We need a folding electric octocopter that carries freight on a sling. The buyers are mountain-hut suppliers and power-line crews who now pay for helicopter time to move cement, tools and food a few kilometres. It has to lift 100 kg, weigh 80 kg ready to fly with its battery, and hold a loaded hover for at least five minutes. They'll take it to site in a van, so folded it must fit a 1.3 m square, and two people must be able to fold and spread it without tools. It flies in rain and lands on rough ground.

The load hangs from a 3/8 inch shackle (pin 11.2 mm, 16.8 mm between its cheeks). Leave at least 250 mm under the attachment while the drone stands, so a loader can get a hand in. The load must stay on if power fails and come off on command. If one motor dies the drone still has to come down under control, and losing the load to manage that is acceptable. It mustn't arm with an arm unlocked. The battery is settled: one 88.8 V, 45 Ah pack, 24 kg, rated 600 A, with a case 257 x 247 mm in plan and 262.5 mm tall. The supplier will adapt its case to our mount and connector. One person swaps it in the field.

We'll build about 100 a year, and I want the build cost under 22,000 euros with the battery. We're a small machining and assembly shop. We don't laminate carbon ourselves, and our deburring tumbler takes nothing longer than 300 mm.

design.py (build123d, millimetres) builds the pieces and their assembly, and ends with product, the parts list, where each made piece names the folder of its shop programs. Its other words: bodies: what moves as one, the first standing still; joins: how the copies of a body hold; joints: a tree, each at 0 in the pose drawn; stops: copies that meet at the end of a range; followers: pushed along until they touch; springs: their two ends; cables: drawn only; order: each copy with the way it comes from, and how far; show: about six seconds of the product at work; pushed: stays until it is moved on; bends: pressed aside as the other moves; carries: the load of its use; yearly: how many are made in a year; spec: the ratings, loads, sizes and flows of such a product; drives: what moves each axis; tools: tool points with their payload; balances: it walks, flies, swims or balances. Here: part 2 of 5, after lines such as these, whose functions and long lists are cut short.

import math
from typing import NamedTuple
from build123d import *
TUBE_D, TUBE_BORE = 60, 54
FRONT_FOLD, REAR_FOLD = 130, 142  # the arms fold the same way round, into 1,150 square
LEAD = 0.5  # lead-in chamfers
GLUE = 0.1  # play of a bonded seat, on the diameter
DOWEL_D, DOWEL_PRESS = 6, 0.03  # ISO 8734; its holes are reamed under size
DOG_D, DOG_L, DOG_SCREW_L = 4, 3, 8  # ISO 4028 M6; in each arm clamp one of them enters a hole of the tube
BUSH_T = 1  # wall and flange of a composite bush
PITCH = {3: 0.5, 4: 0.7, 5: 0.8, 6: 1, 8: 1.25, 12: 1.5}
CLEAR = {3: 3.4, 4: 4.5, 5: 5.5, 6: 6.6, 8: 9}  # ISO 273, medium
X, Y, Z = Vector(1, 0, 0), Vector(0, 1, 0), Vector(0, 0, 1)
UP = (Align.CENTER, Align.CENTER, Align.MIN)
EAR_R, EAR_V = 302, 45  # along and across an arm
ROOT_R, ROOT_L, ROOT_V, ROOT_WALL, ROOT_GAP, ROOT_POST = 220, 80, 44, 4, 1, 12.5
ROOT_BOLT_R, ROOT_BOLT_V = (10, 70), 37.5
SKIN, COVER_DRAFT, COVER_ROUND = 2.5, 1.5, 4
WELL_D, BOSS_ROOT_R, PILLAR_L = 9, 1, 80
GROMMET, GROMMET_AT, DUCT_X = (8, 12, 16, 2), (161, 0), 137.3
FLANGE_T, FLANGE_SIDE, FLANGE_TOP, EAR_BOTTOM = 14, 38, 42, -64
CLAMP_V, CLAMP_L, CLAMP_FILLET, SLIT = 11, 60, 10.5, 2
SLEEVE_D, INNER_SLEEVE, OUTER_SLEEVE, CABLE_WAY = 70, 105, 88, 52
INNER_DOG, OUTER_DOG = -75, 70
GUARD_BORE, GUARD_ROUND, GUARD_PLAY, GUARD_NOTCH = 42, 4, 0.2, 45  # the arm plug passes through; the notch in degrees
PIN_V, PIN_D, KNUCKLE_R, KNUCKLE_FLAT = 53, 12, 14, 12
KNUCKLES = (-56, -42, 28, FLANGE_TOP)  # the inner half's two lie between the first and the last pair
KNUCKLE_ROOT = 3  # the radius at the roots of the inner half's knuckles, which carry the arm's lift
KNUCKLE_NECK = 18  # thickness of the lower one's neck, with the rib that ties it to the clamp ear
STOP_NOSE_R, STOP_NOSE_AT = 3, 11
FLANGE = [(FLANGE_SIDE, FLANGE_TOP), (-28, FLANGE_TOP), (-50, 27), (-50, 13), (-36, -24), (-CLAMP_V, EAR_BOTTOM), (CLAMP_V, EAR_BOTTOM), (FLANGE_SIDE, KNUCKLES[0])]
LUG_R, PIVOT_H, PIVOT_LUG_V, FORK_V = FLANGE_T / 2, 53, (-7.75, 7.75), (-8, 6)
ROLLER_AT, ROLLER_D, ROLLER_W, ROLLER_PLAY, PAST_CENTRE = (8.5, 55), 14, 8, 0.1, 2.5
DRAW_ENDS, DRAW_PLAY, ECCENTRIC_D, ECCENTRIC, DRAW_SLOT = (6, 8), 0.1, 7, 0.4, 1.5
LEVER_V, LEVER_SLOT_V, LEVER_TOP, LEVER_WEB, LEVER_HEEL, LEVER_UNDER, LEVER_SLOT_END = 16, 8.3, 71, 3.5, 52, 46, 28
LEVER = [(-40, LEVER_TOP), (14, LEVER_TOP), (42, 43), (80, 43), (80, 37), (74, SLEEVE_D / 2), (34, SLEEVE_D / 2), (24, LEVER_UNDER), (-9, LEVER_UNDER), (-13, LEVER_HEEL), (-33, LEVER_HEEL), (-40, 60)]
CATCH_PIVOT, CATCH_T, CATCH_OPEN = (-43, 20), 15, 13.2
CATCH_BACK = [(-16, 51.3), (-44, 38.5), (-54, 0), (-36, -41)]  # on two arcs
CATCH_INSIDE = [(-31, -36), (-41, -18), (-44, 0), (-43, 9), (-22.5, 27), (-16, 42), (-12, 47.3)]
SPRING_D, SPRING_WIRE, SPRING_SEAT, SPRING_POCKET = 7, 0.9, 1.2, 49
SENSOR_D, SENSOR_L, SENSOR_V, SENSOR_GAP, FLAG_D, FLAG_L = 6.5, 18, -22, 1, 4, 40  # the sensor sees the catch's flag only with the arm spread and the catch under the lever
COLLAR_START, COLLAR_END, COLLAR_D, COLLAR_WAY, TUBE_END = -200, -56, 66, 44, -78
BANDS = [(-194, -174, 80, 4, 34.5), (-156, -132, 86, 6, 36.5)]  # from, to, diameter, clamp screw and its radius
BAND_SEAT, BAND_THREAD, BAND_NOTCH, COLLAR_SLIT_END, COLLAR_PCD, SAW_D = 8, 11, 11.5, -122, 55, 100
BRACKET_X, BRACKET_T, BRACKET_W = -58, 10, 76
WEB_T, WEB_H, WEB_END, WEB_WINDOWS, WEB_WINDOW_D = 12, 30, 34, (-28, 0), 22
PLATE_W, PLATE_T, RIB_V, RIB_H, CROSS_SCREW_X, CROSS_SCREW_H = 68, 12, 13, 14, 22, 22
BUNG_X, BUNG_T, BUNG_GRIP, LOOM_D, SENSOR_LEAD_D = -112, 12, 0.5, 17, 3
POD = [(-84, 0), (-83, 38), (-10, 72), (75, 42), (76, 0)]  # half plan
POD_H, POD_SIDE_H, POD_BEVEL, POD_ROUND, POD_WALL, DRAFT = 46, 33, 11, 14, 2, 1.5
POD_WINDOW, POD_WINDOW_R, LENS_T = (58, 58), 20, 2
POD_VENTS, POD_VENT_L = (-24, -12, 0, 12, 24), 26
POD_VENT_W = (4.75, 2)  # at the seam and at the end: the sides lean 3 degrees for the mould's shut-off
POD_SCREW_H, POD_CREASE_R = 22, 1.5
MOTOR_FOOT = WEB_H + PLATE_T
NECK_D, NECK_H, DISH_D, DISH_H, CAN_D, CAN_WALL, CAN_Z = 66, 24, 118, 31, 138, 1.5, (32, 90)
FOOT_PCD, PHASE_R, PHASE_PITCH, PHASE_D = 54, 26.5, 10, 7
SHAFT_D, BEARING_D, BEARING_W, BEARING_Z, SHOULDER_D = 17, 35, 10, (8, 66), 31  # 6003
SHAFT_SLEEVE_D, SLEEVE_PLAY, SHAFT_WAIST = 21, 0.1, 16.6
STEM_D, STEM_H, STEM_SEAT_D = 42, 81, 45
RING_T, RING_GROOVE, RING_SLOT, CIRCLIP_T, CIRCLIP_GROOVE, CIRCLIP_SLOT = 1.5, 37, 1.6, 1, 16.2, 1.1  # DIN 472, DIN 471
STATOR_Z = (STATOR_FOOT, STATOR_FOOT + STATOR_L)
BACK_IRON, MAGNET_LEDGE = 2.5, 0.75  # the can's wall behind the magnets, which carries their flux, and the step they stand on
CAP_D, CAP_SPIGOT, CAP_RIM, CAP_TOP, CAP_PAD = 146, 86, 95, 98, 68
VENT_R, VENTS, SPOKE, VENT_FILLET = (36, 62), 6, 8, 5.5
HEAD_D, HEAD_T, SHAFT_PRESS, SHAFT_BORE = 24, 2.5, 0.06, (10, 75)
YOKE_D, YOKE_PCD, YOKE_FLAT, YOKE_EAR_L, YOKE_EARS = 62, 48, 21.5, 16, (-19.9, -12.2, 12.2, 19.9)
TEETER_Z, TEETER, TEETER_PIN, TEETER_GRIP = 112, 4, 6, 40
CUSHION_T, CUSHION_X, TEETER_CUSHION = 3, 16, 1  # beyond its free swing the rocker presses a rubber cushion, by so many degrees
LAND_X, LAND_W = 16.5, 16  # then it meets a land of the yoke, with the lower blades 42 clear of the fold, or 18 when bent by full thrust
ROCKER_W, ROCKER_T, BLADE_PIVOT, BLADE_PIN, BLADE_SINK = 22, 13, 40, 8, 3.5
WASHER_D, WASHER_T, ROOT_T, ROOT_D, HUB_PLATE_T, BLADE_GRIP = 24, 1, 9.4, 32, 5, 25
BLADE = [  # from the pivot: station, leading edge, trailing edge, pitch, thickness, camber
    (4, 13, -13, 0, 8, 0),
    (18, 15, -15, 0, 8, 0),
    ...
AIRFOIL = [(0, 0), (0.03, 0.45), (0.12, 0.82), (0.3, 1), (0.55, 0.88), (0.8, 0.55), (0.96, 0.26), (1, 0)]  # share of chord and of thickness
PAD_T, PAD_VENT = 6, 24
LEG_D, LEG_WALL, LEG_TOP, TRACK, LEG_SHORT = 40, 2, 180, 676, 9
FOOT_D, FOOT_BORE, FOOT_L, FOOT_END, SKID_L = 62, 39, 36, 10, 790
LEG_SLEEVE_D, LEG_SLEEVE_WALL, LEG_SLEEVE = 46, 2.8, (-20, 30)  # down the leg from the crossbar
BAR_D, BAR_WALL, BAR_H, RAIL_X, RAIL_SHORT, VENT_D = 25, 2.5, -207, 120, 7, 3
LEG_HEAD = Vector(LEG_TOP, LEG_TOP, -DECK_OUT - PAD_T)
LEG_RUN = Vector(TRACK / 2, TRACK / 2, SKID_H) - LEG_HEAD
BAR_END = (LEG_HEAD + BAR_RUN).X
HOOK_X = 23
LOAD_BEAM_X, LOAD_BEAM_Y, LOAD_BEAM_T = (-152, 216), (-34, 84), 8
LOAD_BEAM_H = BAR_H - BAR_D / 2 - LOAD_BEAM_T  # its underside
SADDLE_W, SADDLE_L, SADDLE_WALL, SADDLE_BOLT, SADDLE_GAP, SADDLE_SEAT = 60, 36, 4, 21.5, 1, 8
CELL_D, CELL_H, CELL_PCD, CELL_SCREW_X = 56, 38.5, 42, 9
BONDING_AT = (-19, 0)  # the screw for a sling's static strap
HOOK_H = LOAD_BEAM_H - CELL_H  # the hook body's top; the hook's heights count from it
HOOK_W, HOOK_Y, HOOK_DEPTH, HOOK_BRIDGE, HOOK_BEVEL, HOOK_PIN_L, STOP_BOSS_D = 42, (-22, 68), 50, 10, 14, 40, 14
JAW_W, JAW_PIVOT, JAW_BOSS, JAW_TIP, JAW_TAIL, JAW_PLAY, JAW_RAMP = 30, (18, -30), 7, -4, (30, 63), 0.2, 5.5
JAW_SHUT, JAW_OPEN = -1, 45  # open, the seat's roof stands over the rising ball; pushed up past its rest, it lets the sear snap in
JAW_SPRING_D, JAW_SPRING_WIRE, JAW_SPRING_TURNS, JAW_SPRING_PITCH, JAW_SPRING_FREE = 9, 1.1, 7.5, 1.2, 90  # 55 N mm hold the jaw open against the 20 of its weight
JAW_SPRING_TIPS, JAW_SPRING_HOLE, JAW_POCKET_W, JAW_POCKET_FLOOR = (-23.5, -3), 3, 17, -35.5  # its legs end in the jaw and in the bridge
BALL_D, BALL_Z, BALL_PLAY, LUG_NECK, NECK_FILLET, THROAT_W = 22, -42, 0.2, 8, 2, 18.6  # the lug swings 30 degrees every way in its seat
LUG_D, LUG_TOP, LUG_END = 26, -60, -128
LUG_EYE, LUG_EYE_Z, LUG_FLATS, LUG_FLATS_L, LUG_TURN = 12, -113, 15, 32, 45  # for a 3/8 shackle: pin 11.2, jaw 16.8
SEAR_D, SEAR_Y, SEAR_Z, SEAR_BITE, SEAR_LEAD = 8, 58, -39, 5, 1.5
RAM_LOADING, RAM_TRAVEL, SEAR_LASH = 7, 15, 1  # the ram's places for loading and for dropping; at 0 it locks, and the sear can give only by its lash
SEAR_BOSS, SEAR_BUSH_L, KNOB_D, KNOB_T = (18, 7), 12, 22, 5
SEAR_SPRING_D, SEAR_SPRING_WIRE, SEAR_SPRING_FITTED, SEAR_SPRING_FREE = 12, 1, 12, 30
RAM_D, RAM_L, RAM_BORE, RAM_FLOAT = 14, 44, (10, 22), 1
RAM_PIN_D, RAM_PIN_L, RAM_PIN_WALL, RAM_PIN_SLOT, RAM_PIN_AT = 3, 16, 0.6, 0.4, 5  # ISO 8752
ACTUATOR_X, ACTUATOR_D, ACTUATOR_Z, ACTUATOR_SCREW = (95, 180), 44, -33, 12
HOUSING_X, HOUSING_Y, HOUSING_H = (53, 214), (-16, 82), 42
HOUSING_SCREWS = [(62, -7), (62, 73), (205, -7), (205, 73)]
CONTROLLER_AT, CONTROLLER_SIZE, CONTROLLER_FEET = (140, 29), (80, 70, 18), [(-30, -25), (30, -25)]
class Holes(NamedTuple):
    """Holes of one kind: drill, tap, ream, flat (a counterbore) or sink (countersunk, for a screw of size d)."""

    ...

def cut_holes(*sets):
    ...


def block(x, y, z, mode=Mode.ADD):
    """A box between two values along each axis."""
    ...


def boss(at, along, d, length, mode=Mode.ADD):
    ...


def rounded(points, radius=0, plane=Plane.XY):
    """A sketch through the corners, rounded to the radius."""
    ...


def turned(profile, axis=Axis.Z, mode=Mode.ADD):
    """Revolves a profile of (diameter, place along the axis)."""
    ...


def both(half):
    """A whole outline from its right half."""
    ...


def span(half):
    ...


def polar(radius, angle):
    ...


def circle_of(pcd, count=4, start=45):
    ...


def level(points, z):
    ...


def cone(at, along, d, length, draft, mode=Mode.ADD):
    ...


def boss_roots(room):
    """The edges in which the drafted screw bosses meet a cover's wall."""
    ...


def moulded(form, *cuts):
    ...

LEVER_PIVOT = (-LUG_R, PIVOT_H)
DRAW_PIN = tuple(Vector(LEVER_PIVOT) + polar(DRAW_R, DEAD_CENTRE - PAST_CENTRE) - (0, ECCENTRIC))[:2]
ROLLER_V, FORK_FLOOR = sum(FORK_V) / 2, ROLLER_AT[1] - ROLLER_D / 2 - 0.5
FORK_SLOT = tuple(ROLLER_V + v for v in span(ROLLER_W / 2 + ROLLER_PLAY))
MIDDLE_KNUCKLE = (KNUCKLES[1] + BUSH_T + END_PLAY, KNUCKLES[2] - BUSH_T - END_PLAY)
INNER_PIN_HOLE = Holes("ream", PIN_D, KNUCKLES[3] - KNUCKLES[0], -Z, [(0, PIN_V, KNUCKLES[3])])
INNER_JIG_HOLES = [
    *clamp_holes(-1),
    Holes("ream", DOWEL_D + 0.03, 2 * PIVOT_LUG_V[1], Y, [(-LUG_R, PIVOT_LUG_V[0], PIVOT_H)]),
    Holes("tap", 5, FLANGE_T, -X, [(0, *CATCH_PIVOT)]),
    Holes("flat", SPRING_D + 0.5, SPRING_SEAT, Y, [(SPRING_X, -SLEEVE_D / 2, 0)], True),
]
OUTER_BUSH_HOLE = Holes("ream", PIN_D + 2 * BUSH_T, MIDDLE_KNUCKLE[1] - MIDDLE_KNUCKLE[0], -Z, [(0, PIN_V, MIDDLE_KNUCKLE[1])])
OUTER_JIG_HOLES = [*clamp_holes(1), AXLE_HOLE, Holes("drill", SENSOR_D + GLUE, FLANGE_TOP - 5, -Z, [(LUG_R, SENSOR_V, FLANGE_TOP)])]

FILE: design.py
def knuckle(way, stop=None):
    """Plan of a knuckle; its nose meets the other half's side when the arm is folded by stop degrees."""
    with BuildSketch(mode=Mode.PRIVATE) as plan:
        with Locations((0, PIN_V)):
            Circle(KNUCKLE_R)
        if stop:
            reach = PIN_V - FLANGE_SIDE - STOP_NOSE_R
            nose = Vector(0, PIN_V) + polar(reach, stop - 90) + polar(STOP_NOSE_AT, stop)
            out = nose - Vector(0, PIN_V)
            angle, lean = math.degrees(math.atan2(out.Y, out.X)), math.degrees(math.acos((KNUCKLE_R - STOP_NOSE_R) / out.length))
            Polygon(Vector(0, PIN_V) + polar(KNUCKLE_R, angle - lean), nose + polar(STOP_NOSE_R, angle - lean), nose + polar(STOP_NOSE_R, angle + lean), Vector(0, PIN_V) + polar(KNUCKLE_R, angle + lean), align=None)
            with Locations(nose):
                Circle(STOP_NOSE_R)
        with Locations((0, PIN_V - KNUCKLE_FLAT)):
            Rectangle(4 * KNUCKLE_R, KNUCKLE_R, align=(Align.CENTER, Align.MAX), mode=Mode.SUBTRACT)
        with Locations((way * FLANGE_T / 2, FLANGE_SIDE)):
            Rectangle(FLANGE_T, PIN_V - FLANGE_SIDE, align=(Align.CENTER, Align.MIN))
    return plan.sketch


def fold_half(way, sleeve, lug_h, lug_v, knuckles, stop, holes):
    """A flange with its slit tube clamp (60 H8) on the side of way, a lug for the latch and the knuckles."""
    with BuildPart() as half:
        extrude(rounded(FLANGE, plane=Plane.YZ), FLANGE_T, dir=X * way)
        fillet([e for e in half.edges().filter_by(Axis.X) if e.center().Y < -CLAMP_V - 1], 6)
        with BuildSketch(Plane.YZ) as section:
            Circle(SLEEVE_D / 2)
            Rectangle(2 * CLAMP_V, -EAR_BOTTOM, align=(Align.CENTER, Align.MAX))
            fillet([v for v in section.vertices() if -SLEEVE_D / 2 < v.Y < -1], CLAMP_FILLET)
        extrude(amount=way * CLAMP_L)
        boss((0, 0, 0), X * way, SLEEVE_D, sleeve)
        block((0, way * FLANGE_T), lug_v, (FLANGE_TOP, lug_h))
        boss((way * LUG_R, lug_v[0], lug_h), Y, 2 * LUG_R, lug_v[1] - lug_v[0])
        if way > 0:
            block((0, FLANGE_T), FORK_SLOT, (FORK_FLOOR, LEVER_TOP), Mode.SUBTRACT)  # the outer half's lug is a fork for the roller
        for low, high in knuckles:
            extrude(Pos(Z=low) * knuckle(way, stop), high - low, dir=Z)
        if way < 0:
            fillet([e for e in half.edges().filter_by(Axis.X) if round(e.center().Y) == FLANGE_SIDE and round(e.center().Z) in KNUCKLES[1:3]], KNUCKLE_ROOT)
            rib = [(-FLANGE_T, CLAMP_V), (-FLANGE_T, PIN_V), (-KNUCKLE_NECK, PIN_V), (-KNUCKLE_NECK, CLAMP_V + KNUCKLE_ROOT), (-KNUCKLE_NECK - KNUCKLE_ROOT, CLAMP_V)]
            extrude(Pos(Z=KNUCKLES[0]) * rounded(rib), KNUCKLES[1] - KNUCKLES[0], dir=Z)
        mouth = [(TUBE_D, way * (sleeve - LEAD)), (TUBE_D + 2 * LEAD, way * sleeve), (0, way * sleeve)]
        turned([(0, 0), (CABLE_WAY + 2, 0), (CABLE_WAY, way), (CABLE_WAY, way * FLANGE_T), (TUBE_D, way * FLANGE_T), *mouth], Axis.X, Mode.SUBTRACT)
        block((0, way * sleeve), span(SLIT / 2), (EAR_BOTTOM, 0), Mode.SUBTRACT)
        cut_holes(*holes)
    return half.part


def inner_fold_half(stop):
    return fold_half(-1, INNER_SLEEVE, PIVOT_H, PIVOT_LUG_V, [KNUCKLES[:2], KNUCKLES[2:]], stop, [INNER_PIN_HOLE, *INNER_JIG_HOLES])


def make_front_inner_half():
    return inner_fold_half(FRONT_FOLD)


def make_rear_inner_half():
    return inner_fold_half(REAR_FOLD)


def make_outer_half():
    return fold_half(1, OUTER_SLEEVE, ROLLER_AT[1], FORK_V, [MIDDLE_KNUCKLE], None, [OUTER_BUSH_HOLE, *OUTER_JIG_HOLES])


PIN_GRIP, PIN_FIT, PIN_HEAD, PIN_HEAD_T = KNUCKLES[3] - KNUCKLES[0] + 0.1, PIN_D - 0.04, 18, 4
PIN_GROOVE, PIN_CLIP_D, PIN_END = 11.5, 16, -PIN_GRIP - CIRCLIP_SLOT - 2.5  # it hangs by its head, and a DIN 471 circlip keeps its end above the bottom of the clamp ears
FOLD_PIN = [(0, PIN_END), (PIN_FIT - 2 * LEAD, PIN_END), (PIN_FIT, PIN_END + LEAD), (PIN_FIT, 0), (PIN_HEAD, 0), (PIN_HEAD, PIN_HEAD_T - LEAD), (PIN_HEAD - 2 * LEAD, PIN_HEAD_T), (0, PIN_HEAD_T)]
PIN_RELIEF, RELIEF_W = PIN_D - 0.6, 2


def make_fold_pin():
    with BuildPart() as pin:
        turned(FOLD_PIN)
        for d, z, width in ((PIN_GROOVE, -PIN_GRIP, CIRCLIP_SLOT), (PIN_RELIEF, 0, RELIEF_W)):
            turned([(d, z), (PIN_HEAD, z), (PIN_HEAD, z - width), (d, z - width)], mode=Mode.SUBTRACT)
    return pin.part


def make_cable_guard():
    """Lines the cable way of a half with a bell mouth; its notch, with sides square to the bore, passes the lock sensor's lead."""
    with BuildPart() as guard:
        turned([(GUARD_BORE, LEAD), (CABLE_WAY - GUARD_PLAY, LEAD), (CABLE_WAY - GUARD_PLAY, FLANGE_T), (GUARD_BORE + 2, FLANGE_T), (GUARD_BORE, FLANGE_T - 2)], Axis.X)
        fillet(guard.edges().filter_by(GeomType.CIRCLE).group_by(Axis.X)[0].sort_by(SortBy.RADIUS)[0], GUARD_ROUND)
        notch = [(0, 0), polar(CABLE_WAY, 180 - GUARD_NOTCH), polar(CABLE_WAY, 180)]
        extrude(rounded(notch, plane=Plane.YZ.offset(LUG_R - SENSOR_D / 2)), FLANGE_T, mode=Mode.SUBTRACT)
    return guard.part


LEVER_CHEEK = LEVER_V - LEVER_SLOT_V
DRAW_LOCK = (DRAW_PIN[0], LEVER_V - LEVER_CHEEK / 2)  # the set screw under the draw pin's head
LEVER_HOLES = [
    Holes("ream", DOWEL_D - DOWEL_PRESS, 2 * LEVER_V, -Y, [(LEVER_PIVOT[0], LEVER_V, PIVOT_H)]),
    Holes("ream", DRAW_ENDS[1], LEVER_V, -Y, [(DRAW_PIN[0], LEVER_V, DRAW_PIN[1])]),
]
LEVER_FAR_HOLE = Holes("ream", DRAW_ENDS[0], LEVER_V, Y, [(DRAW_PIN[0], -LEVER_V, DRAW_PIN[1])])
LEVER_JIG_HOLES = [Holes("tap", 4, DRAW_PIN[1] - LEVER_UNDER - 2.5, Z, [(*DRAW_LOCK, LEVER_UNDER)])]


def make_latch_lever():
    with BuildPart() as lever:
        with BuildSketch(Plane.XZ) as side:
            add(rounded(LEVER))
            hollow = [LEVER[k] for k in (2, 7, 9)]
            fillet([v for v in side.vertices() if (round(v.X, 1), round(v.Y, 1)) in hollow], 6)
            fillet([v for v in side.vertices() if (round(v.X, 1), round(v.Y, 1)) in LEVER[:2] + LEVER[3:4]], 3)
        extrude(amount=LEVER_V, both=True)
        with BuildSketch(Plane.XY.offset(LEVER_TOP - LEVER_WEB)):
            with Locations((LEVER_SLOT_END, 0)):
                RectangleRounded(100, 2 * LEVER_SLOT_V, 5.5, align=(Align.MAX, Align.CENTER))
        extrude(amount=-LEVER_TOP, mode=Mode.SUBTRACT)
        cut_holes(*LEVER_HOLES, LEVER_FAR_HOLE, *LEVER_JIG_HOLES)
    return lever.part


DRAW_L, DRAW_TIP_D, DRAW_HEAD_D = 2 * LEVER_V, *(d - DRAW_PLAY for d in DRAW_ENDS)
DRAW_TIP = [(0, 0), (DRAW_TIP_D - 2 * LEAD, 0), (DRAW_TIP_D, LEAD), (DRAW_TIP_D, LEVER_CHEEK)]


def make_draw_pin():
    """It hooks over the roller. A screwdriver turns it to set how tight the lever draws, and a set screw locks it."""
    with BuildPart() as pin:
        turned([*DRAW_TIP, (0, LEVER_CHEEK)])
        boss((ECCENTRIC, 0, LEVER_CHEEK), Z, ECCENTRIC_D, DRAW_L - 2 * LEVER_CHEEK)
        boss((0, 0, DRAW_L), -Z, DRAW_HEAD_D, LEVER_CHEEK)
        block(span(DRAW_HEAD_D), span(DRAW_SLOT / 2), (DRAW_L - DRAW_SLOT, DRAW_L), Mode.SUBTRACT)
    return pin.part


def make_latch_roller():
    return make_ring(DOWEL_D + ROLLER_PLAY, ROLLER_D, ROLLER_W)


FLAG_AT = (SENSOR_V, FLANGE_TOP + SENSOR_GAP + FLAG_D / 2)
CATCH_HOLES = [
    Holes("ream", 6.03, CATCH_T, -Z, [(*CATCH_PIVOT, CATCH_T)]),
    Holes("ream", FLAG_D - DOWEL_PRESS, CATCH_T, -Z, [(*FLAG_AT, CATCH_T)]),
    Holes("flat", SPRING_D + 0.5, SPRING_POCKET - 43, -X, [(-43, 0, CATCH_T / 2)], True),
]


def make_safety_catch():
    """Its tooth stands under the lever's heel until a thumb presses its tail."""
    with BuildPart() as catch:
        with BuildSketch():
            with BuildLine():
                RadiusArc(CATCH_BACK[0], CATCH_BACK[1], -34)
                ThreePointArc(*CATCH_BACK[1:])
                Polyline(CATCH_BACK[-1], *CATCH_INSIDE, CATCH_BACK[0])
            make_face()
        extrude(amount=CATCH_T)
        cut_holes(*CATCH_HOLES)
    return catch.part


SPRING_FITTED = SPRING_POCKET - SLEEVE_D / 2 + SPRING_SEAT
SPRING_FREE = SPRING_FITTED + 3.5


def make_catch_spring():
    return make_ring(SPRING_D - 2 * SPRING_WIRE, SPRING_D, SPRING_FITTED)


# ================================================================ pod
COLLAR_OUTSIDE = [(COLLAR_D - 2 * LEAD, COLLAR_START), (COLLAR_D, COLLAR_START + LEAD)]
for start, end, d, _, _ in BANDS:
    COLLAR_OUTSIDE += [(COLLAR_D, start), (d - 2, start), (d, start + 1), (d, end - 1), (d - 2, end), (COLLAR_D, end)]
COLLAR_OUTSIDE += [(COLLAR_D, COLLAR_END - LEAD), (COLLAR_D - 2 * LEAD, COLLAR_END)]
COLLAR_INSIDE = [(TUBE_D + 2 * LEAD, COLLAR_START), (TUBE_D, COLLAR_START + LEAD), (TUBE_D, TUBE_END), (COLLAR_WAY + 2, TUBE_END), (COLLAR_WAY, TUBE_END + 1), (COLLAR_WAY, COLLAR_END)]
COLLAR_TAPS = Holes("tap", 5, 13, -X, [(COLLAR_END, v, h) for v, h in circle_of(COLLAR_PCD)], True)
BAND_CLEARS = [Holes("drill", CLEAR[m], BAND_SEAT - SLIT / 2, -Y, [((start + end) / 2, BAND_SEAT, -r)]) for start, end, _, m, r in BANDS]
BAND_TAPS = [Holes("tap", m, BAND_THREAD + 2 * PITCH[m], -Y, [((start + end) / 2, -SLIT / 2, -r)], True) for start, end, _, m, r in BANDS]
COLLAR_DOG = sum(BANDS[1][:2]) / 2
COLLAR_DOG_TAP = Holes("tap", 6, (BANDS[1][2] - TUBE_D) / 2 + 0.5, Y, [(COLLAR_DOG, -BANDS[1][2] / 2, 0)])
NOTCH_R = BANDS[1][-1]
SAW_H = 2 - TUBE_D / 2 - SAW_D / 2  # the slitting saw's centre


def make_pod_collar():
    with BuildPart() as collar:
        turned(COLLAR_OUTSIDE + COLLAR_INSIDE[::-1], Axis.X)
        with BuildSketch(Plane.XZ):
            SlotCenterPoint((COLLAR_START, SAW_H), (COLLAR_SLIT_END, SAW_H), SAW_D)
        extrude(amount=SLIT / 2, both=True, mode=Mode.SUBTRACT)
        with BuildSketch(Plane.XZ.offset(-BAND_SEAT)):
            for start, end, *_ in BANDS:
                SlotCenterPoint(((start + end) / 2, -NOTCH_R - 10), ((start + end) / 2, -NOTCH_R), BAND_NOTCH)  # seats of the screw heads
        extrude(amount=-TUBE_D, mode=Mode.SUBTRACT)
        cut_holes(COLLAR_TAPS, COLLAR_DOG_TAP, *BAND_CLEARS, *BAND_TAPS)
    return collar.part


def make_loom_bung():
    """Grips the loom in the arm tube's end. It opens at its slit, where the lock sensor's lead lies."""
    with BuildPart() as bung:
        with BuildSketch():
            Circle((TUBE_BORE + BUNG_GRIP) / 2)
            Circle(LOOM_D / 2, mode=Mode.SUBTRACT)
            Rectangle(TUBE_BORE, SENSOR_LEAD_D, align=(Align.MAX, Align.CENTER), mode=Mode.SUBTRACT)
        extrude(amount=BUNG_T)
    return bung.part


CROSS_SCREWS = [(x, CROSS_SCREW_H) for x in span(CROSS_SCREW_X)]
POD_SCREW_X = BRACKET_X + BRACKET_T / 2
BRACKET_BOLT_HOLES = Holes("drill", CLEAR[5], BRACKET_T - 2, X, [(COLLAR_END, v, h) for v, h in circle_of(COLLAR_PCD)])
BRACKET_JIG_HOLES = [
    Holes("drill", CLEAR[5], WEB_T, -Y, [(x, WEB_T / 2, side * h) for x, h in CROSS_SCREWS for side in (1, -1)]),
    Holes("drill", WEB_WINDOW_D, WEB_T, -Y, [(x, WEB_T / 2, 0) for x in WEB_WINDOWS]),
    *[Holes("tap", 4, 9, -Y * side, [(POD_SCREW_X, side * BRACKET_W / 2, h) for h in span(POD_SCREW_H)], True) for side in (1, -1)],
]


def make_pod_bracket():
    with BuildPart() as bracket:
        with BuildSketch(Plane.YZ.offset(BRACKET_X)):
            RectangleRounded(BRACKET_W, BRACKET_W, 10)
            Circle(COLLAR_WAY / 2, mode=Mode.SUBTRACT)
        extrude(amount=BRACKET_T)
        boss((BRACKET_X, 0, 0), X, COLLAR_D + 0.1, COLLAR_END - BRACKET_X, Mode.SUBTRACT)  # the collar's pilot
        block((BRACKET_X + BRACKET_T, WEB_END), span(WEB_T / 2), span(WEB_H))
        cut_holes(BRACKET_BOLT_HOLES, *BRACKET_JIG_HOLES)
    return bracket.part


PHASES = [(k * PHASE_PITCH, PHASE_R) for k in (-1, 0, 1)]
PLATE_SLOT, PLATE_PILOT, FOOT_SEAT = WEB_T / 2 + 0.05, 2, 5.5
PLATE_HOLES = [
    Holes("drill", CLEAR[6], PLATE_T, Z, level(circle_of(FOOT_PCD), WEB_H)),
    Holes("flat", 11, PLATE_T - FOOT_SEAT, Z, level(circle_of(FOOT_PCD), WEB_H), True),
    Holes("drill", PHASE_D, PLATE_T, Z, level(PHASES, WEB_H)),
]
PLATE_JIG_HOLES = [
    Holes("sink", 5, RIB_V - PLATE_SLOT, -Y, [(x, RIB_V, h) for x, h in CROSS_SCREWS]),
    Holes("tap", 5, RIB_V - PLATE_SLOT, Y, [(x, -RIB_V, h) for x, h in CROSS_SCREWS]),
    *[Holes("tap", 4, RIB_V - PLATE_SLOT, -Y * side, [(0, side * RIB_V, CROSS_SCREW_H)]) for side in (1, -1)],
]


def make_motor_plate():
    """Its two rails straddle the bracket's web."""
    with BuildPart() as plate:
        with BuildSketch(Plane.XY.offset(RIB_H)):
            Circle(PLATE_W / 2)
        extrude(amount=MOTOR_FOOT - RIB_H)
        for across in ((-PLATE_W, -RIB_V), span(PLATE_SLOT), (RIB_V, PLATE_W)):
            block(span(PLATE_W), across, (RIB_H, WEB_H), Mode.SUBTRACT)
        boss((0, 0, MOTOR_FOOT), Z, SHOULDER_D - 0.1, PLATE_PILOT)
        cut_holes(*PLATE_HOLES, *PLATE_JIG_HOLES)
    return plate.part

def pod_form(wall):
    """Half of the pod, to the left of the arm, less the wall all round."""

    def plan(inset, z):
        with BuildSketch(Plane.XY.offset(z), mode=Mode.PRIVATE) as sketch:
            add(rounded([(POD[0][0] - 0.5, -19), *POD[1:-1], (POD[-1][0] + 0.5, -21)]))
            if inset:
                offset(amount=-inset, kind=Kind.INTERSECTION)
            fillet([v for v in sketch.vertices() if v.Y > 1], POD_ROUND + 2 - inset)
        return sketch.sketch

    side, top = POD_SIDE_H - 0.4 * wall, POD_H + 1 - 0.4 * wall
    rise = POD[2][1] * math.tan(math.radians(DRAFT))
    with BuildPart(mode=Mode.PRIVATE) as form:
        loft([plan(wall + POD_BEVEL, -top), plan(wall, -side), plan(wall, side), plan(wall + POD_BEVEL, top)], ruled=True)
        crown = [(0, wall - POD_H), (POD[2][1], wall - POD_H + rise), (POD[2][1], POD_H - wall - rise), (0, POD_H - wall)]
        extrude(rounded(crown, plane=Plane.YZ), 100, both=True, mode=Mode.INTERSECT)
    return form.part


def facet_plane(depth=0):
    """The pod's slanted side, about the middle of its window."""
    a, b = Vector(POD[2]), Vector(POD[3])
    return Plane((a + b) / 2 + (b - a).normalized(), x_dir=b - a, z_dir=Z.cross(b - a)).offset(-depth)


POD_SCREWS = [(POD_SCREW_X, BRACKET_W / 2, h) for h in span(POD_SCREW_H)]


def pod_ways(past):
    """Ways for the motors' necks and for the collar, and the vents; all run on so far past the cover."""
    with BuildPart(mode=Mode.PRIVATE) as ways:
        boss((0, 0, -POD_H - past), Z, NECK_D + 1, 2 * (POD_H + past))
        boss((POD[0][0] - past, 0, 0), X, COLLAR_D + 1, past + 15)
        seam, end = POD_VENT_W
        for h in POD_VENTS:
            slot = [(0, h - seam / 2), (POD_VENT_L, h - end / 2), (POD_VENT_L, h + end / 2), (0, h + seam / 2)]
            extrude(rounded(slot, plane=Plane.YZ.offset(POD[-1][0] - 6)), past + 6)
    return ways.part


def pod_room():
    """What the core of the cover's mould takes: the room inside with its openings, less the screw bosses."""
    with BuildPart(mode=Mode.PRIVATE) as room:
        add(pod_form(POD_WALL))
        fillet([e for e in room.edges() if e.center().Y > 1 and e.bounding_box().size.Z < POD_WALL], POD_CREASE_R)
        for at in POD_SCREWS:
            cone(at, Y, 12, 25, DRAFT, Mode.SUBTRACT)
        fillet(boss_roots(room), BOSS_ROOT_R)
        add(pod_ways(5))
        with BuildSketch(facet_plane(5)):
            RectangleRounded(*POD_WINDOW, POD_WINDOW_R)
        extrude(amount=10, dir=Y)
        split(bisect_by=Plane.XZ, keep=Keep.BOTTOM)
    return room.part


def pod_wells():
    with BuildPart(mode=Mode.PRIVATE) as wells:
        for at in POD_SCREWS:
            boss(at, Y, CLEAR[4], POD_WALL)
            cone(Vector(at) + Y * POD_WALL, Y, 8.2, 25, DRAFT)
    return wells.part


def make_pod_cover():
    return moulded(pod_form(0), pod_room(), pod_wells())


def make_lamp_lens():
    """Lights up from the controller's lamps, at both sides of the cooling window."""
    with BuildPart() as lens:
        with BuildSketch():
            RectangleRounded(POD_WINDOW[0] + 7, POD_WINDOW[1] + 5, POD_WINDOW_R)
            RectangleRounded(POD_WINDOW[0] - 14, POD_WINDOW[1] - 2, POD_WINDOW_R, mode=Mode.SUBTRACT)
        extrude(amount=LENS_T)
    return lens.part


# ================================================================ motor
def cut_vents(low, high):
    with BuildSketch(Plane.XY.offset(low), mode=Mode.PRIVATE) as vents:
        Circle(VENT_R[1])
        Circle(VENT_R[0], mode=Mode.SUBTRACT)
        with PolarLocations(0, VENTS):
            Rectangle(CAP_D, SPOKE, align=(Align.MIN, Align.CENTER), mode=Mode.SUBTRACT)
        fillet(vents.vertices(), VENT_FILLET)
    extrude(vents.sketch, high - low, dir=Z, mode=Mode.SUBTRACT)


RING_Z = BEARING_Z[1] + BEARING_W
BASE_FOOT = [(NECK_D - 2 * LEAD, 0), (NECK_D, LEAD), (NECK_D, NECK_H), (DISH_D, NECK_H + 1), (CAN_D, DISH_H - 1), (CAN_D, DISH_H)]
BASE_STEM = [(STEM_D - 2 * LEAD, STEM_H), (STEM_D, STEM_H - LEAD), (STEM_D, STATOR_Z[0]), (STEM_SEAT_D, STATOR_Z[0]), (STEM_SEAT_D, DISH_H), (CAN_D, DISH_H)]
BASE_BORE = [(BEARING_D + 2 * LEAD, STEM_H), (BEARING_D, STEM_H - LEAD), (BEARING_D, BEARING_Z[0]), (SHOULDER_D, BEARING_Z[0]), (SHOULDER_D, 0)]
BASE_HOLES = [Holes("tap", 6, 13, Z, level(circle_of(FOOT_PCD), 0), True), Holes("drill", PHASE_D, DISH_H, Z, level(PHASES, 0))]


def make_motor_base():
    with BuildPart() as base:
        turned(BASE_FOOT + BASE_STEM[-2::-1] + BASE_BORE)
        boss((0, 0, RING_Z), Z, RING_GROOVE, RING_SLOT, Mode.SUBTRACT)
        cut_vents(NECK_H - 1, DISH_H)
        cut_holes(*BASE_HOLES)
    return base.part


SPACER_D, SPACER_L = BEARING_D - 0.2, BEARING_Z[1] - BEARING_Z[0] - BEARING_W


def make_bearing_spacer():
    return make_ring(SHOULDER_D, SPACER_D, SPACER_L)


def make_shaft_sleeve():
    """Between the inner rings: it takes the shaft's press force past the balls, to a support under the lower bearing."""
    return make_ring(SHAFT_D + SLEEVE_PLAY, SHAFT_SLEEVE_D, SPACER_L)


WAIST_Z = (BEARING_Z[0] + BEARING_W + 2, BEARING_Z[1] - 2)
SHAFT_END, CIRCLIP_Z, SHAFT_RELIEF = BEARING_Z[0] - 4, BEARING_Z[0] - CIRCLIP_SLOT, SHAFT_D - 0.6
SHAFT = [(0, SHAFT_END), (SHAFT_D - 2 * LEAD, SHAFT_END), (SHAFT_D, SHAFT_END + LEAD), (SHAFT_D, CAP_TOP), (HEAD_D, CAP_TOP), (HEAD_D, CAP_TOP + HEAD_T - LEAD), (HEAD_D - 2 * LEAD, CAP_TOP + HEAD_T), (0, CAP_TOP + HEAD_T)]


def make_motor_shaft():
    with BuildPart() as shaft:
        turned(SHAFT)
        turned([(CIRCLIP_GROOVE, CIRCLIP_Z), (HEAD_D, CIRCLIP_Z), (HEAD_D, BEARING_Z[0]), (CIRCLIP_GROOVE, BEARING_Z[0])], mode=Mode.SUBTRACT)
        turned([(SHAFT_RELIEF, CAP_TOP), (HEAD_D, CAP_TOP), (HEAD_D, CAP_TOP - RELIEF_W), (SHAFT_RELIEF, CAP_TOP - RELIEF_W)], mode=Mode.SUBTRACT)  # run-out for the grinding wheel
        turned([(SHAFT_WAIST, WAIST_Z[0]), (HEAD_D, WAIST_Z[0]), (HEAD_D, WAIST_Z[1]), (SHAFT_WAIST, WAIST_Z[1])], mode=Mode.SUBTRACT)  # only the seats are a press fit
        boss((0, 0, SHAFT_END), Z, *SHAFT_BORE, Mode.SUBTRACT)
    return shaft.part


CAN_BORE = CAN_D - 2 * CAN_WALL
CAP_UNDER = [(21, RING_Z), (22, RING_Z + LEAD), (22, RING_Z + 3), (27, STEM_H + 1), (27, CAP_SPIGOT), (CAN_BORE - GLUE - 2 * LEAD, CAP_SPIGOT), (CAN_BORE - GLUE, CAP_SPIGOT + LEAD), (CAN_BORE - GLUE, CAN_Z[1]), (CAP_D - 2, CAN_Z[1]), (CAP_D, CAN_Z[1] + 1)]
CAP_OVER = [(CAP_PAD, CAP_TOP), (CAP_D - 4, CAP_RIM), (CAP_D, CAP_RIM - 2)]
CAP_BORE = [(SHAFT_D - SHAFT_PRESS + 2 * LEAD, CAP_TOP), (SHAFT_D - SHAFT_PRESS, CAP_TOP - LEAD), (SHAFT_D - SHAFT_PRESS, RING_Z)]
CAP_TAPS = Holes("tap", 5, CAP_TOP - CAP_SPIGOT, -Z, level(circle_of(YOKE_PCD), CAP_TOP))


def make_motor_cap():
    with BuildPart() as cap:
        turned(CAP_UNDER + CAP_OVER[::-1] + CAP_BORE)
        cut_vents(CAP_SPIGOT, CAP_TOP)
        cut_holes(CAP_TAPS)
    return cap.part


MAGNET_SEAT = CAN_D - 2 * BACK_IRON
CAN_MOUTH = [(CAN_BORE + 2 * LEAD, CAN_Z[1]), (CAN_BORE, CAN_Z[1] - LEAD), (CAN_BORE, STATOR_Z[1] + BACK_IRON - CAN_WALL)]
CAN_INSIDE = [*CAN_MOUTH, (MAGNET_SEAT, STATOR_Z[1]), (MAGNET_SEAT, STATOR_Z[0]), (MAGNET_SEAT - 2 * MAGNET_LEDGE, STATOR_Z[0]), (MAGNET_SEAT - 2 * MAGNET_LEDGE, CAN_Z[0])]


def make_motor_can():
    with BuildPart() as can:
        turned(CAN_INSIDE + [(CAN_D, z) for z in CAN_Z])
    return can.part


# ================================================================ hub and blades
def under_rocker(x, lean):
    """Height of the leaning rocker's underside, at a distance from the shaft."""
    return TEETER_Z - (ROCKER_T / 2 + x * math.sin(math.radians(lean))) / math.cos(math.radians(lean))


YOKE_TOP, YOKE_FLOOR, LAND_TOP = TEETER_Z + 5.5, under_rocker(CUSHION_X, TEETER) - CUSHION_T, under_rocker(YOKE_FLAT, TEETER + TEETER_CUSHION)
YOKE_HOLES = Holes("drill", CLEAR[5], YOKE_FLOOR - CAP_TOP, -Z, level(circle_of(YOKE_PCD), YOKE_FLOOR))
YOKE_JIG_HOLES = [Holes("ream", TEETER_PIN + 0.03, YOKE_EARS[3] - YOKE_EARS[0], Y, [(0, YOKE_EARS[0], TEETER_Z)])]


def make_hub_yoke():
    with BuildPart() as yoke:
        with BuildSketch(Plane.XY.offset(CAP_TOP)):
            Circle(YOKE_D / 2)
            Rectangle(2 * YOKE_FLAT, YOKE_D, mode=Mode.INTERSECT)
        extrude(amount=YOKE_FLOOR - CAP_TOP)
        for ear in (YOKE_EARS[:2], YOKE_EARS[2:]):
            block(span(YOKE_EAR_L / 2), ear, (YOKE_FLOOR, YOKE_TOP))
        for side in (1, -1):
            block((side * LAND_X, side * YOKE_FLAT), span(LAND_W / 2), (YOKE_FLOOR, LAND_TOP))
        boss((0, 0, CAP_TOP), Z, HEAD_D + 0.1, YOKE_FLOOR - CAP_TOP, Mode.SUBTRACT)  # pilot on the shaft's head
        cut_holes(YOKE_HOLES, *YOKE_JIG_HOLES)
    return yoke.part


def make_teeter_cushion():
    with BuildPart() as cushion:
        Box(2 * CUSHION_X, ROCKER_W, CUSHION_T, align=UP)
    return cushion.part


ROCKER_HOLES = Holes("ream", BLADE_PIN + 0.03, ROCKER_T, -Z, [(x, 0, ROCKER_T / 2) for x in span(BLADE_PIVOT)])
ROCKER_SINKS = Holes("flat", 13.5, BLADE_SINK, Z, [(x, 0, -ROCKER_T / 2) for x in span(BLADE_PIVOT)], True)
ROCKER_BORE = Holes("ream", TEETER_PIN + 2 * BUSH_T, ROCKER_W, Y, [(0, -ROCKER_W / 2, 0)])


def make_hub_rocker():
    with BuildPart() as rocker:
        with BuildSketch():
            SlotCenterToCenter(2 * BLADE_PIVOT, ROCKER_W)
        extrude(amount=ROCKER_T / 2, both=True)
        cut_holes(ROCKER_HOLES, ROCKER_SINKS, ROCKER_BORE)
    return rocker.part


HUB_PLATE_HOLES = Holes("ream", BLADE_PIN + 0.03, HUB_PLATE_T, -Z, [(x, 0, HUB_PLATE_T) for x in span(BLADE_PIVOT)])


def make_hub_plate():
    with BuildPart() as plate:
        with BuildSketch():
            SlotCenterToCenter(2 * BLADE_PIVOT, WASHER_D)
        extrude(amount=HUB_PLATE_T)
        cut_holes(HUB_PLATE_HOLES)
    return plate.part


BLADE_EYE = BLADE_PIN + 0.05
ROOT_BOSS = [(0, -ROOT_T / 2), (ROOT_D - 0.6, -ROOT_T / 2), (ROOT_D, 0), (ROOT_D - 0.6, ROOT_T / 2), (0, ROOT_T / 2)]


def blade_skin(row, sense, side):
    """Points of a blade's upper (side 1) or lower face at one station, from the leading edge."""
    x, lead, trail, pitch, thick, camber = row
    chord = [(s, t, lead + (trail - lead) * s) for s, t in AIRFOIL]
    return [Vector(x, sense * y, y * math.tan(math.radians(pitch)) + 4 * camber * s * (1 - s) + side * t * thick / 2) for s, t, y in chord]


def blade(sense):
    """Bought in matched pairs from a propeller maker: a carbon laminate whose fibres loop round the steel bush of the eye."""
    sections = [Face(Wire([Edge.make_spline(blade_skin(row, sense, side)) for side in (1, -1)])) for row in BLADE]
    with BuildPart() as part:
        loft(sections)
        turned(ROOT_BOSS)
        Hole(BLADE_EYE / 2)
    return part.part


def make_ccw_blade():
    return blade(1)


def make_cw_blade():
    return blade(-1)


# ================================================================ landing gear
LEG_LEAN = math.degrees(math.acos(-LEG_RUN.Z / LEG_RUN.length))
PAD_BOLTS = [(ROOT_R + r, v) for r in ROOT_BOLT_R for v in span(ROOT_BOLT_V)]


def make_leg_pad():
    with BuildPart() as pad:
        with BuildSketch():
            with Locations((ROOT_R + ROOT_L / 2, 0)):
                RectangleRounded(ROOT_L, 2 * EAR_V, 8)
            with Locations(*PAD_BOLTS):
                Circle(CLEAR[6] / 2, mode=Mode.SUBTRACT)
            with Locations((LEG_TOP * math.sqrt(2), 0)):
                Circle(PAD_VENT / 2, mode=Mode.SUBTRACT)
        extrude(amount=PAD_T)
    return pad.part


def leg_plane(hand):
    """The rear right leg (hand 1) or the front right one: origin at its head, x down the tube, y level."""
    run = Vector(LEG_RUN.X, hand * LEG_RUN.Y, LEG_RUN.Z)
    across = Z.cross(run).normalized()
    return Plane((LEG_HEAD.X, hand * LEG_HEAD.Y, LEG_HEAD.Z), x_dir=run, z_dir=run.cross(across))


def skid_way(hand):
    """The skid's direction, as a leg sees it."""
    plane = leg_plane(hand)
    return Vector(plane.x_dir.Y, plane.y_dir.Y, plane.z_dir.Y)


def leg(hand):
    with BuildPart() as tube:
        boss((-LEG_D, 0, 0), X, LEG_D, LEG_D + LEG_RUN.length - LEG_SHORT)
        boss((-LEG_D, 0, 0), X, LEG_D - 2 * LEG_WALL, LEG_D + LEG_RUN.length, Mode.SUBTRACT)
        split(bisect_by=Plane((0, 0, 0), z_dir=X.rotate(Axis.Y, LEG_LEAN)))
        boss(X * LEG_RUN.length - skid_way(hand) * LEG_D, skid_way(hand), LEG_D, 2 * LEG_D, Mode.SUBTRACT)
    return tube.part


def make_leg_a():
    return leg(1)


def make_leg_b():
    return leg(-1)


def make_tube(d, bore, length, start=0):
    with BuildPart() as tube:
        with BuildSketch(Plane.YZ.offset(start)):
            Circle(d / 2)
            Circle(bore / 2, mode=Mode.SUBTRACT)
        extrude(amount=length)
    return tube.part


def make_leg_sleeve():
    """Doubles a leg's wall where the crossbar is welded on."""
    start, end = LEG_SLEEVE
    return make_tube(LEG_SLEEVE_D, LEG_SLEEVE_D - 2 * LEG_SLEEVE_WALL, end - start, start)


def arm_tube(length, dogs):
    """Drilled in one jig for the dog screws, (place, direction from the axis), which set the hinge and the motors upright."""
    with BuildPart() as tube:
        add(make_tube(TUBE_D, TUBE_BORE, length))
        cut_holes(*[Holes("drill", DOG_D + 0.1, DOG_L + 1, -way, [X * x + way * TUBE_D / 2]) for x, way in dogs])
    return tube.part


def make_stub(length):
    return arm_tube(length, [(ROOT_L / 2, Z), (ROOT_L / 2, -Z), (length + FLANGE_T + INNER_DOG, -Y)])


def make_boom(length):
    return arm_tube(length, [(OUTER_DOG - FLANGE_T, -Y), (length - TUBE_END + COLLAR_DOG, -Y)])


def make_skid():
    return make_tube(LEG_D, LEG_D - 2 * LEG_WALL, SKID_L, -SKID_L / 2)


BAR_VENT = Holes("drill", VENT_D, BAR_WALL + 0.5, Z, [(60, 0, -BAR_D / 2)])
CROSSBAR_HALF, RAIL_HALF = BAR_END - 16, BAR_END - RAIL_SHORT


def make_crossbar():
    with BuildPart() as bar:
        add(make_tube(BAR_D, BAR_D - 2 * BAR_WALL, 2 * CROSSBAR_HALF, -CROSSBAR_HALF))
        for side in (1, -1):
            way = Vector(side * LEG_RUN.X, LEG_RUN.Y, LEG_RUN.Z).normalized()
            boss(X * side * BAR_END - way * LEG_D, way, LEG_SLEEVE_D, 2 * LEG_D, Mode.SUBTRACT)
        cut_holes(BAR_VENT)
    return bar.part


def make_cargo_rail():
    with BuildPart() as rail:
        add(make_tube(BAR_D, BAR_D - 2 * BAR_WALL, 2 * RAIL_HALF, -RAIL_HALF))
        for x in span(BAR_END):
            boss((x, -BAR_D, 0), Y, BAR_D, 2 * BAR_D, Mode.SUBTRACT)
        cut_holes(BAR_VENT)
    return rail.part


def foot_form():
    with BuildPart(mode=Mode.PRIVATE) as form:
        Cylinder(FOOT_D / 2, FOOT_L, align=UP)
        fillet(form.edges().sort_by(Axis.Z)[-1], 16)
        fillet(form.edges().sort_by(Axis.Z)[0], 6)
    return form.part


def make_skid_cap():
    with BuildPart() as cap:
        add(foot_form())
        Cylinder(FOOT_BORE / 2, FOOT_L - FOOT_END, align=UP, mode=Mode.SUBTRACT)
    return cap.part


# ================================================================ cargo release
SADDLE_BOLTS = [(x + dx, 0) for x in span(RAIL_X) for dx in span(SADDLE_BOLT)]
CELL_BOLTS = [(HOOK_X + x, y) for x, y in circle_of(CELL_PCD)]


def make_load_beam():
    left, right = LOAD_BEAM_X
    front, rear = LOAD_BEAM_Y
    with BuildPart() as beam:
        extrude(rounded([(left, -20), (0, front), (right, front), (right, rear), (HOUSING_X[0] - 5, rear), (0, -front), (left, 20)], 6), LOAD_BEAM_T)
        for points, d in ((CELL_BOLTS, CLEAR[6]), ([GROMMET_AT], 9)):
            cut_holes(Holes("drill", d, LOAD_BEAM_T, Z, level(points, 0)))
        cut_holes(*LOAD_BEAM_HOLES)
    return beam.part


LOAD_BEAM_HOLES = [
    Holes("drill", CLEAR[4], LOAD_BEAM_T, -Z, level(HOUSING_SCREWS, LOAD_BEAM_T)),
    Holes("tap", 6, LOAD_BEAM_T, -Z, level(SADDLE_BOLTS, LOAD_BEAM_T)),
    Holes("tap", 5, LOAD_BEAM_T, -Z, level([BONDING_AT], LOAD_BEAM_T)),
]
SADDLE_FOOT, SADDLE_TOP = SADDLE_GAP - BAR_D / 2, BAR_D / 2 + SADDLE_WALL
SADDLE_HOLES = Holes("drill", CLEAR[6], SADDLE_SEAT - SADDLE_FOOT, -Z, [(x, 0, SADDLE_SEAT) for x in span(SADDLE_BOLT)])


def make_rail_saddle():
    with BuildPart() as saddle:
        with BuildSketch(Plane.XZ) as section:
            add(rounded(both([(SADDLE_W / 2, SADDLE_FOOT), (SADDLE_W / 2, SADDLE_SEAT), (15, SADDLE_SEAT), (9, SADDLE_TOP)])))
            Circle(BAR_D / 2, mode=Mode.SUBTRACT)
            Rectangle(BAR_D, BAR_D, align=(Align.CENTER, Align.MAX), mode=Mode.SUBTRACT)
            fillet([v for v in section.vertices() if v.Y > 1], 2)
        extrude(amount=SADDLE_L / 2, both=True)
        cut_holes(SADDLE_HOLES)
    return saddle.part


JAW_TOP, JAW_BOTTOM, TAIL_TOP, SEAT_R = JAW_PIVOT[1] + JAW_BOSS, -HOOK_DEPTH, SEAR_Z - SEAR_D / 2, BALL_D / 2 + BALL_PLAY
STOP_PIN = tuple(Vector(JAW_PIVOT) + Vector(-JAW_PIVOT[0], JAW_BOSS + DOWEL_D / 2).rotate(Axis.Z, JAW_SHUT))[:2]
OPEN_TAIL = [Vector(JAW_PIVOT) + (Vector(y, TAIL_TOP) - Vector(JAW_PIVOT)).rotate(Axis.Z, JAW_OPEN) for y in JAW_TAIL]
BRIDGE_END = OPEN_TAIL[0].X + (-HOOK_BRIDGE - OPEN_TAIL[0].Y) / math.tan(math.radians(JAW_OPEN))  # its edge stops the open jaw's tail
HOOK_SLOT, HOOK_WALL, HOOK_FILLET, BOSS_FACE = JAW_W / 2 + JAW_PLAY, -SEAT_R - BALL_PLAY, 7.1, HOOK_W / 2 + SEAR_BOSS[1]
HOOK_BOLTS = [(x, 0) for x in span(CELL_SCREW_X)]
HOOK_BOLT_HOLES = Holes("drill", CLEAR[6], HOOK_BRIDGE, -Z, level(HOOK_BOLTS, 0))
HOOK_PIN_HOLES = [
    Holes("ream", DOWEL_D - DOWEL_PRESS, HOOK_W, -X, [(HOOK_W / 2, *JAW_PIVOT)]),
    Holes("ream", DOWEL_D - DOWEL_PRESS, BOSS_FACE + HOOK_W / 2, -X, [(BOSS_FACE, *STOP_PIN)]),
    Holes("ream", SEAR_D + 2 * BUSH_T, BOSS_FACE - HOOK_SLOT, -X, [(BOSS_FACE, SEAR_Y, SEAR_Z)]),
]
JAW_SPRING_R, JAW_SPRING_L = (JAW_SPRING_D - JAW_SPRING_WIRE) / 2, JAW_SPRING_TURNS * JAW_SPRING_PITCH
JAW_SPRING_ENDS = [(way * JAW_SPRING_L / 2, JAW_PIVOT[0] + way * JAW_SPRING_R, z) for way, z in zip((-1, 1), JAW_SPRING_TIPS)]
HOOK_SPRING_HOLE = Holes("drill", JAW_SPRING_HOLE, HOOK_BRIDGE, -Z, [(JAW_SPRING_L / 2, JAW_PIVOT[0] + (JAW_SPRING_D - JAW_SPRING_HOLE) / 2, 0)])


def make_hook_body():
    """Its smooth front wall keeps the lug's ball in the jaw, and has no edge that it could hang on."""
    front, rear = HOOK_Y
    with BuildPart() as body:
        with BuildSketch(Plane.YZ) as side:
            add(rounded([(front, 0), (front, -20), (front + 5, -HOOK_DEPTH), (rear, -HOOK_DEPTH), (rear, -HOOK_BEVEL), (rear - HOOK_BEVEL, 0)]))
            fillet([v for v in side.vertices() if v.Y < -1], 4)
        extrude(amount=HOOK_W / 2, both=True)
        boss((HOOK_W / 2, SEAR_Y, SEAR_Z), X, *SEAR_BOSS)
        boss((HOOK_W / 2, *STOP_PIN), X, STOP_BOSS_D, SEAR_BOSS[1])
        with BuildSketch(Plane.XY.offset(-HOOK_BRIDGE)):
            with Locations((0, HOOK_WALL)):
                RectangleRounded(2 * HOOK_SLOT, 2 * rear, HOOK_FILLET, align=(Align.CENTER, Align.MIN))
        extrude(amount=-HOOK_DEPTH, mode=Mode.SUBTRACT)
        block(span(HOOK_SLOT), (BRIDGE_END, rear), (-HOOK_BRIDGE, 0), Mode.SUBTRACT)
        cut_holes(HOOK_BOLT_HOLES, HOOK_SPRING_HOLE, *HOOK_PIN_HOLES)
    return body.part


JAW_BORE = Holes("drill", DOWEL_D + 0.1, JAW_W, -X, [(JAW_W / 2, *JAW_PIVOT)])
SEAT_Z = BALL_Z + math.sqrt(SEAT_R ** 2 - THROAT_W ** 2 / 4) - math.sqrt(BALL_D ** 2 - THROAT_W ** 2) / 2  # the ball lies on both lips of the throat
RAMP_START, RAMP_TIP = SEAR_Y - SEAR_D, (JAW_W / 2 - JAW_RAMP - 1, JAW_BOTTOM - 1)
JAW_POCKET_Y, JAW_POCKET_R = JAW_PIVOT[0] - JAW_SPRING_D / 2, 3.1  # the spring's short leg presses on its front wall


def make_hook_jaw():
    """The ball's seat lies ahead of the pivot, and the long tail under the sear, which bears half the load. The tail's ramp pushes the sear aside as the jaw is shut."""
    knee, end = JAW_TAIL
    with BuildPart() as jaw:
        with BuildSketch(Plane.YZ) as side:
            add(rounded([(JAW_TIP, JAW_TOP), (JAW_TIP, JAW_BOTTOM), (end, JAW_BOTTOM), (end, TAIL_TOP), (knee, TAIL_TOP), (JAW_PIVOT[0] + JAW_BOSS, JAW_TOP)]))
            fillet([v for v in side.vertices() if JAW_PIVOT[0] < v.X < end - 1], 6)
        extrude(amount=JAW_W / 2, both=True)
        boss((0, JAW_TIP, SEAT_Z), Y, 2 * SEAT_R, SEAT_R - JAW_TIP, Mode.SUBTRACT)
        block(span(THROAT_W / 2), (JAW_TIP, SEAT_R), (JAW_BOTTOM, SEAT_Z), Mode.SUBTRACT)
        (x, z), reach = RAMP_TIP, JAW_RAMP + 1
        extrude(rounded([(x, z), (x + reach, z), (x + reach, z + reach)], plane=Plane.XZ.offset(-RAMP_START)), end - RAMP_START, dir=Y, mode=Mode.SUBTRACT)
        with Locations(Plane((x, RAMP_START, z), z_dir=X)):
            Cone(0, reach, reach, align=UP, mode=Mode.SUBTRACT)  # the ramp's run-out
        with BuildSketch(Plane.XY.offset(JAW_POCKET_FLOOR)):
            with Locations((0, JAW_POCKET_Y)):
                RectangleRounded(JAW_POCKET_W, knee, JAW_POCKET_R, align=(Align.CENTER, Align.MIN))
        extrude(amount=JAW_TOP - JAW_POCKET_FLOOR, mode=Mode.SUBTRACT)
        cut_holes(JAW_BORE)
    return jaw.part


def make_jaw_spring():
    """Wound round the jaw's pivot; shutting the jaw winds it tighter."""
    length = JAW_SPRING_L + JAW_SPRING_WIRE
    with BuildPart() as spring:
        for x, y, z in JAW_SPRING_ENDS:
            boss((x, y, JAW_PIVOT[1]), Z, JAW_SPRING_WIRE - 0.02, z - JAW_PIVOT[1])
        with BuildSketch(Plane.YZ):
            with Locations(JAW_PIVOT):
                Circle(JAW_SPRING_D / 2)
                Circle(JAW_SPRING_D / 2 - JAW_SPRING_WIRE, mode=Mode.SUBTRACT)
        extrude(amount=length / 2, both=True)
    return spring.part


LUG_CROWN, LUG_SHOULDER = BALL_Z + BALL_D / 2 - 0.5, LUG_TOP + 1
LUG_BODY = [(0, LUG_SHOULDER), (LUG_D - 8, LUG_SHOULDER), (LUG_D, LUG_TOP - 3), (LUG_D, LUG_END + 3), (LUG_D - 6, LUG_END), (0, LUG_END)]
LUG_HOLE = Holes("drill", LUG_EYE, LUG_FLATS, -X, [(LUG_FLATS / 2, 0, LUG_EYE_Z)])


def lug_section():
    with BuildSketch(mode=Mode.PRIVATE) as section:
        with Locations((0, BALL_Z)):
            Circle(BALL_D / 2)
            Rectangle(LUG_NECK, BALL_Z - LUG_SHOULDER, align=(Align.CENTER, Align.MAX))
        add(rounded([(d / 2, z) for d, z in LUG_BODY]))
        with Locations((0, LUG_CROWN)):
            Rectangle(LUG_D, LUG_CROWN - LUG_END, align=(Align.MIN, Align.MAX), mode=Mode.INTERSECT)
        fillet([v for v in section.vertices() if abs(v.X - LUG_NECK / 2) < 0.01 and v.Y < BALL_Z], NECK_FILLET)
    return section.sketch


def make_sling_lug():
    with BuildPart() as lug:
        revolve(Plane.XZ * lug_section(), Axis.Z)
        for side in (1, -1):
            block((side * LUG_FLATS / 2, side * LUG_D), span(LUG_D), (LUG_END, LUG_END + LUG_FLATS_L), Mode.SUBTRACT)
        cut_holes(LUG_HOLE)
    return lug.part


SEAR_TIP, SEAR_FIT = JAW_W / 2 - SEAR_BITE - SEAR_LEAD, SEAR_D - 0.04
KNOB_Z = BOSS_FACE - SEAR_TIP  # places on the sear count from its tip
RAM_Z = KNOB_Z + KNOB_T + SEAR_SPRING_FITTED
SLOT_W, SLOT_END = RAM_PIN_D + 2 * RAM_FLOAT, RAM_Z + RAM_PIN_AT + RAM_PIN_D / 2 + RAM_LOADING
SLOT_L, SEAR_L = SEAR_LASH + RAM_PIN_D + RAM_LOADING, SLOT_END + 4
SEAR = [(0, 0), (SEAR_FIT - 2 * SEAR_LEAD, 0), (SEAR_FIT, SEAR_LEAD), (SEAR_FIT, KNOB_Z), (KNOB_D - 2, KNOB_Z), (KNOB_D, KNOB_Z + 1), (KNOB_D, KNOB_Z + KNOB_T - 1), (KNOB_D - 2, KNOB_Z + KNOB_T),
        (SEAR_D, KNOB_Z + KNOB_T), (SEAR_D, SEAR_L - 1), (SEAR_D - 2, SEAR_L), (0, SEAR_L)]
SEAR_RELIEF = SEAR_D - 0.6


def make_sear_rod():
    """Its slot floats sideways on the ram's pin. To lock, the pin drives it home and stands behind it, so the ram reaches its limit switch only with the sear in.
    With the ram at its loading place the sear is a sprung latch, which the jaw's ramp or a hand on the knob pushes back."""
    with BuildPart() as rod:
        turned(SEAR)
        turned([(SEAR_RELIEF, KNOB_Z), (KNOB_D, KNOB_Z), (KNOB_D, KNOB_Z - RELIEF_W), (SEAR_RELIEF, KNOB_Z - RELIEF_W)], mode=Mode.SUBTRACT)  # run-out for the grinding wheel
        with BuildSketch(Plane.YZ):
            with Locations((0, SLOT_END - SLOT_L / 2)):
                SlotOverall(SLOT_L, SLOT_W, rotation=90)
        extrude(amount=SEAR_D, both=True, mode=Mode.SUBTRACT)
    return rod.part


def make_sear_spring():
    return make_ring(SEAR_SPRING_D - 2 * SEAR_SPRING_WIRE, SEAR_SPRING_D, SEAR_SPRING_FITTED)


ACTUATOR_H = HOOK_H + ACTUATOR_Z
ACTUATOR_BOLTS = [(ACTUATOR_X[1] + 6, SEAR_Y + y, ACTUATOR_H) for y in span(ACTUATOR_SCREW)]
HOUSING_FLOOR = LOAD_BEAM_H - HOUSING_H
CONTROLLER_BOLTS = [(CONTROLLER_AT[0] + x, CONTROLLER_AT[1] + y) for x, y in CONTROLLER_FEET]
CELL_LEAD, ACTUATOR_LEAD = (12, HOUSING_FLOOR + SKIN + 9), (CONTROLLER_AT[0], SEAR_Y)

def make_release_housing():
    (left, right), (front, rear), end = HOUSING_X, HOUSING_Y, ACTUATOR_X[1]
    with BuildPart() as housing:
        with BuildSketch(Plane.XY.offset(HOUSING_FLOOR)):
            with Locations((left, front)):
                RectangleRounded(right - left, rear - front, 8, align=Align.MIN)
        extrude(amount=HOUSING_H)
        fillet(housing.edges().group_by(Axis.Z)[0], 4)
        low = ACTUATOR_H - ACTUATOR_D / 2
        leg_side = [(end, HOUSING_FLOOR + 1), (end, low), (end + 8, low), (right - 10, HOUSING_FLOOR - 16), (right - 5, HOUSING_FLOOR + 1)]
        extrude(rounded(leg_side, plane=Plane.XZ.offset(-SEAR_Y)), ACTUATOR_D / 2 - 2, both=True)
        with BuildPart(mode=Mode.SUBTRACT):
            with BuildSketch(Plane.XY.offset(HOUSING_FLOOR + SKIN)):
                with Locations((left + SKIN, front + SKIN)):
                    RectangleRounded(right - left - 2 * SKIN, rear - front - 2 * SKIN, 8 - SKIN, align=Align.MIN)
                with Locations(*HOUSING_SCREWS):
                    Rectangle(14, 14, mode=Mode.SUBTRACT)
                with Locations((end + 1, front)):
                    Rectangle(5, rear - front, align=Align.MIN, mode=Mode.SUBTRACT)  # a cross wall takes the actuator's pull
            extrude(amount=HOUSING_H)
        cut_holes(
            Holes("drill", 5, 10, -Z, level(HOUSING_SCREWS, LOAD_BEAM_H)),
            Holes("drill", CLEAR[4], SKIN, Z, level(CONTROLLER_BOLTS, HOUSING_FLOOR)),
            Holes("drill", CLEAR[4], 6, -X, ACTUATOR_BOLTS),
            Holes("flat", 9, 40, X, ACTUATOR_BOLTS),
            Holes("drill", 5, SKIN, X, [(left, *CELL_LEAD)]),
            Holes("drill", 5, SKIN, Z, [(*ACTUATOR_LEAD, HOUSING_FLOOR)]),
        )
    return housing.part


# ================================================================ standard parts
CAP_HEAD = {3: (5.5, 2.5), 4: (7, 3), 5: (8.5, 4), 6: (10, 5), 8: (13, 6)}  # diameter, key
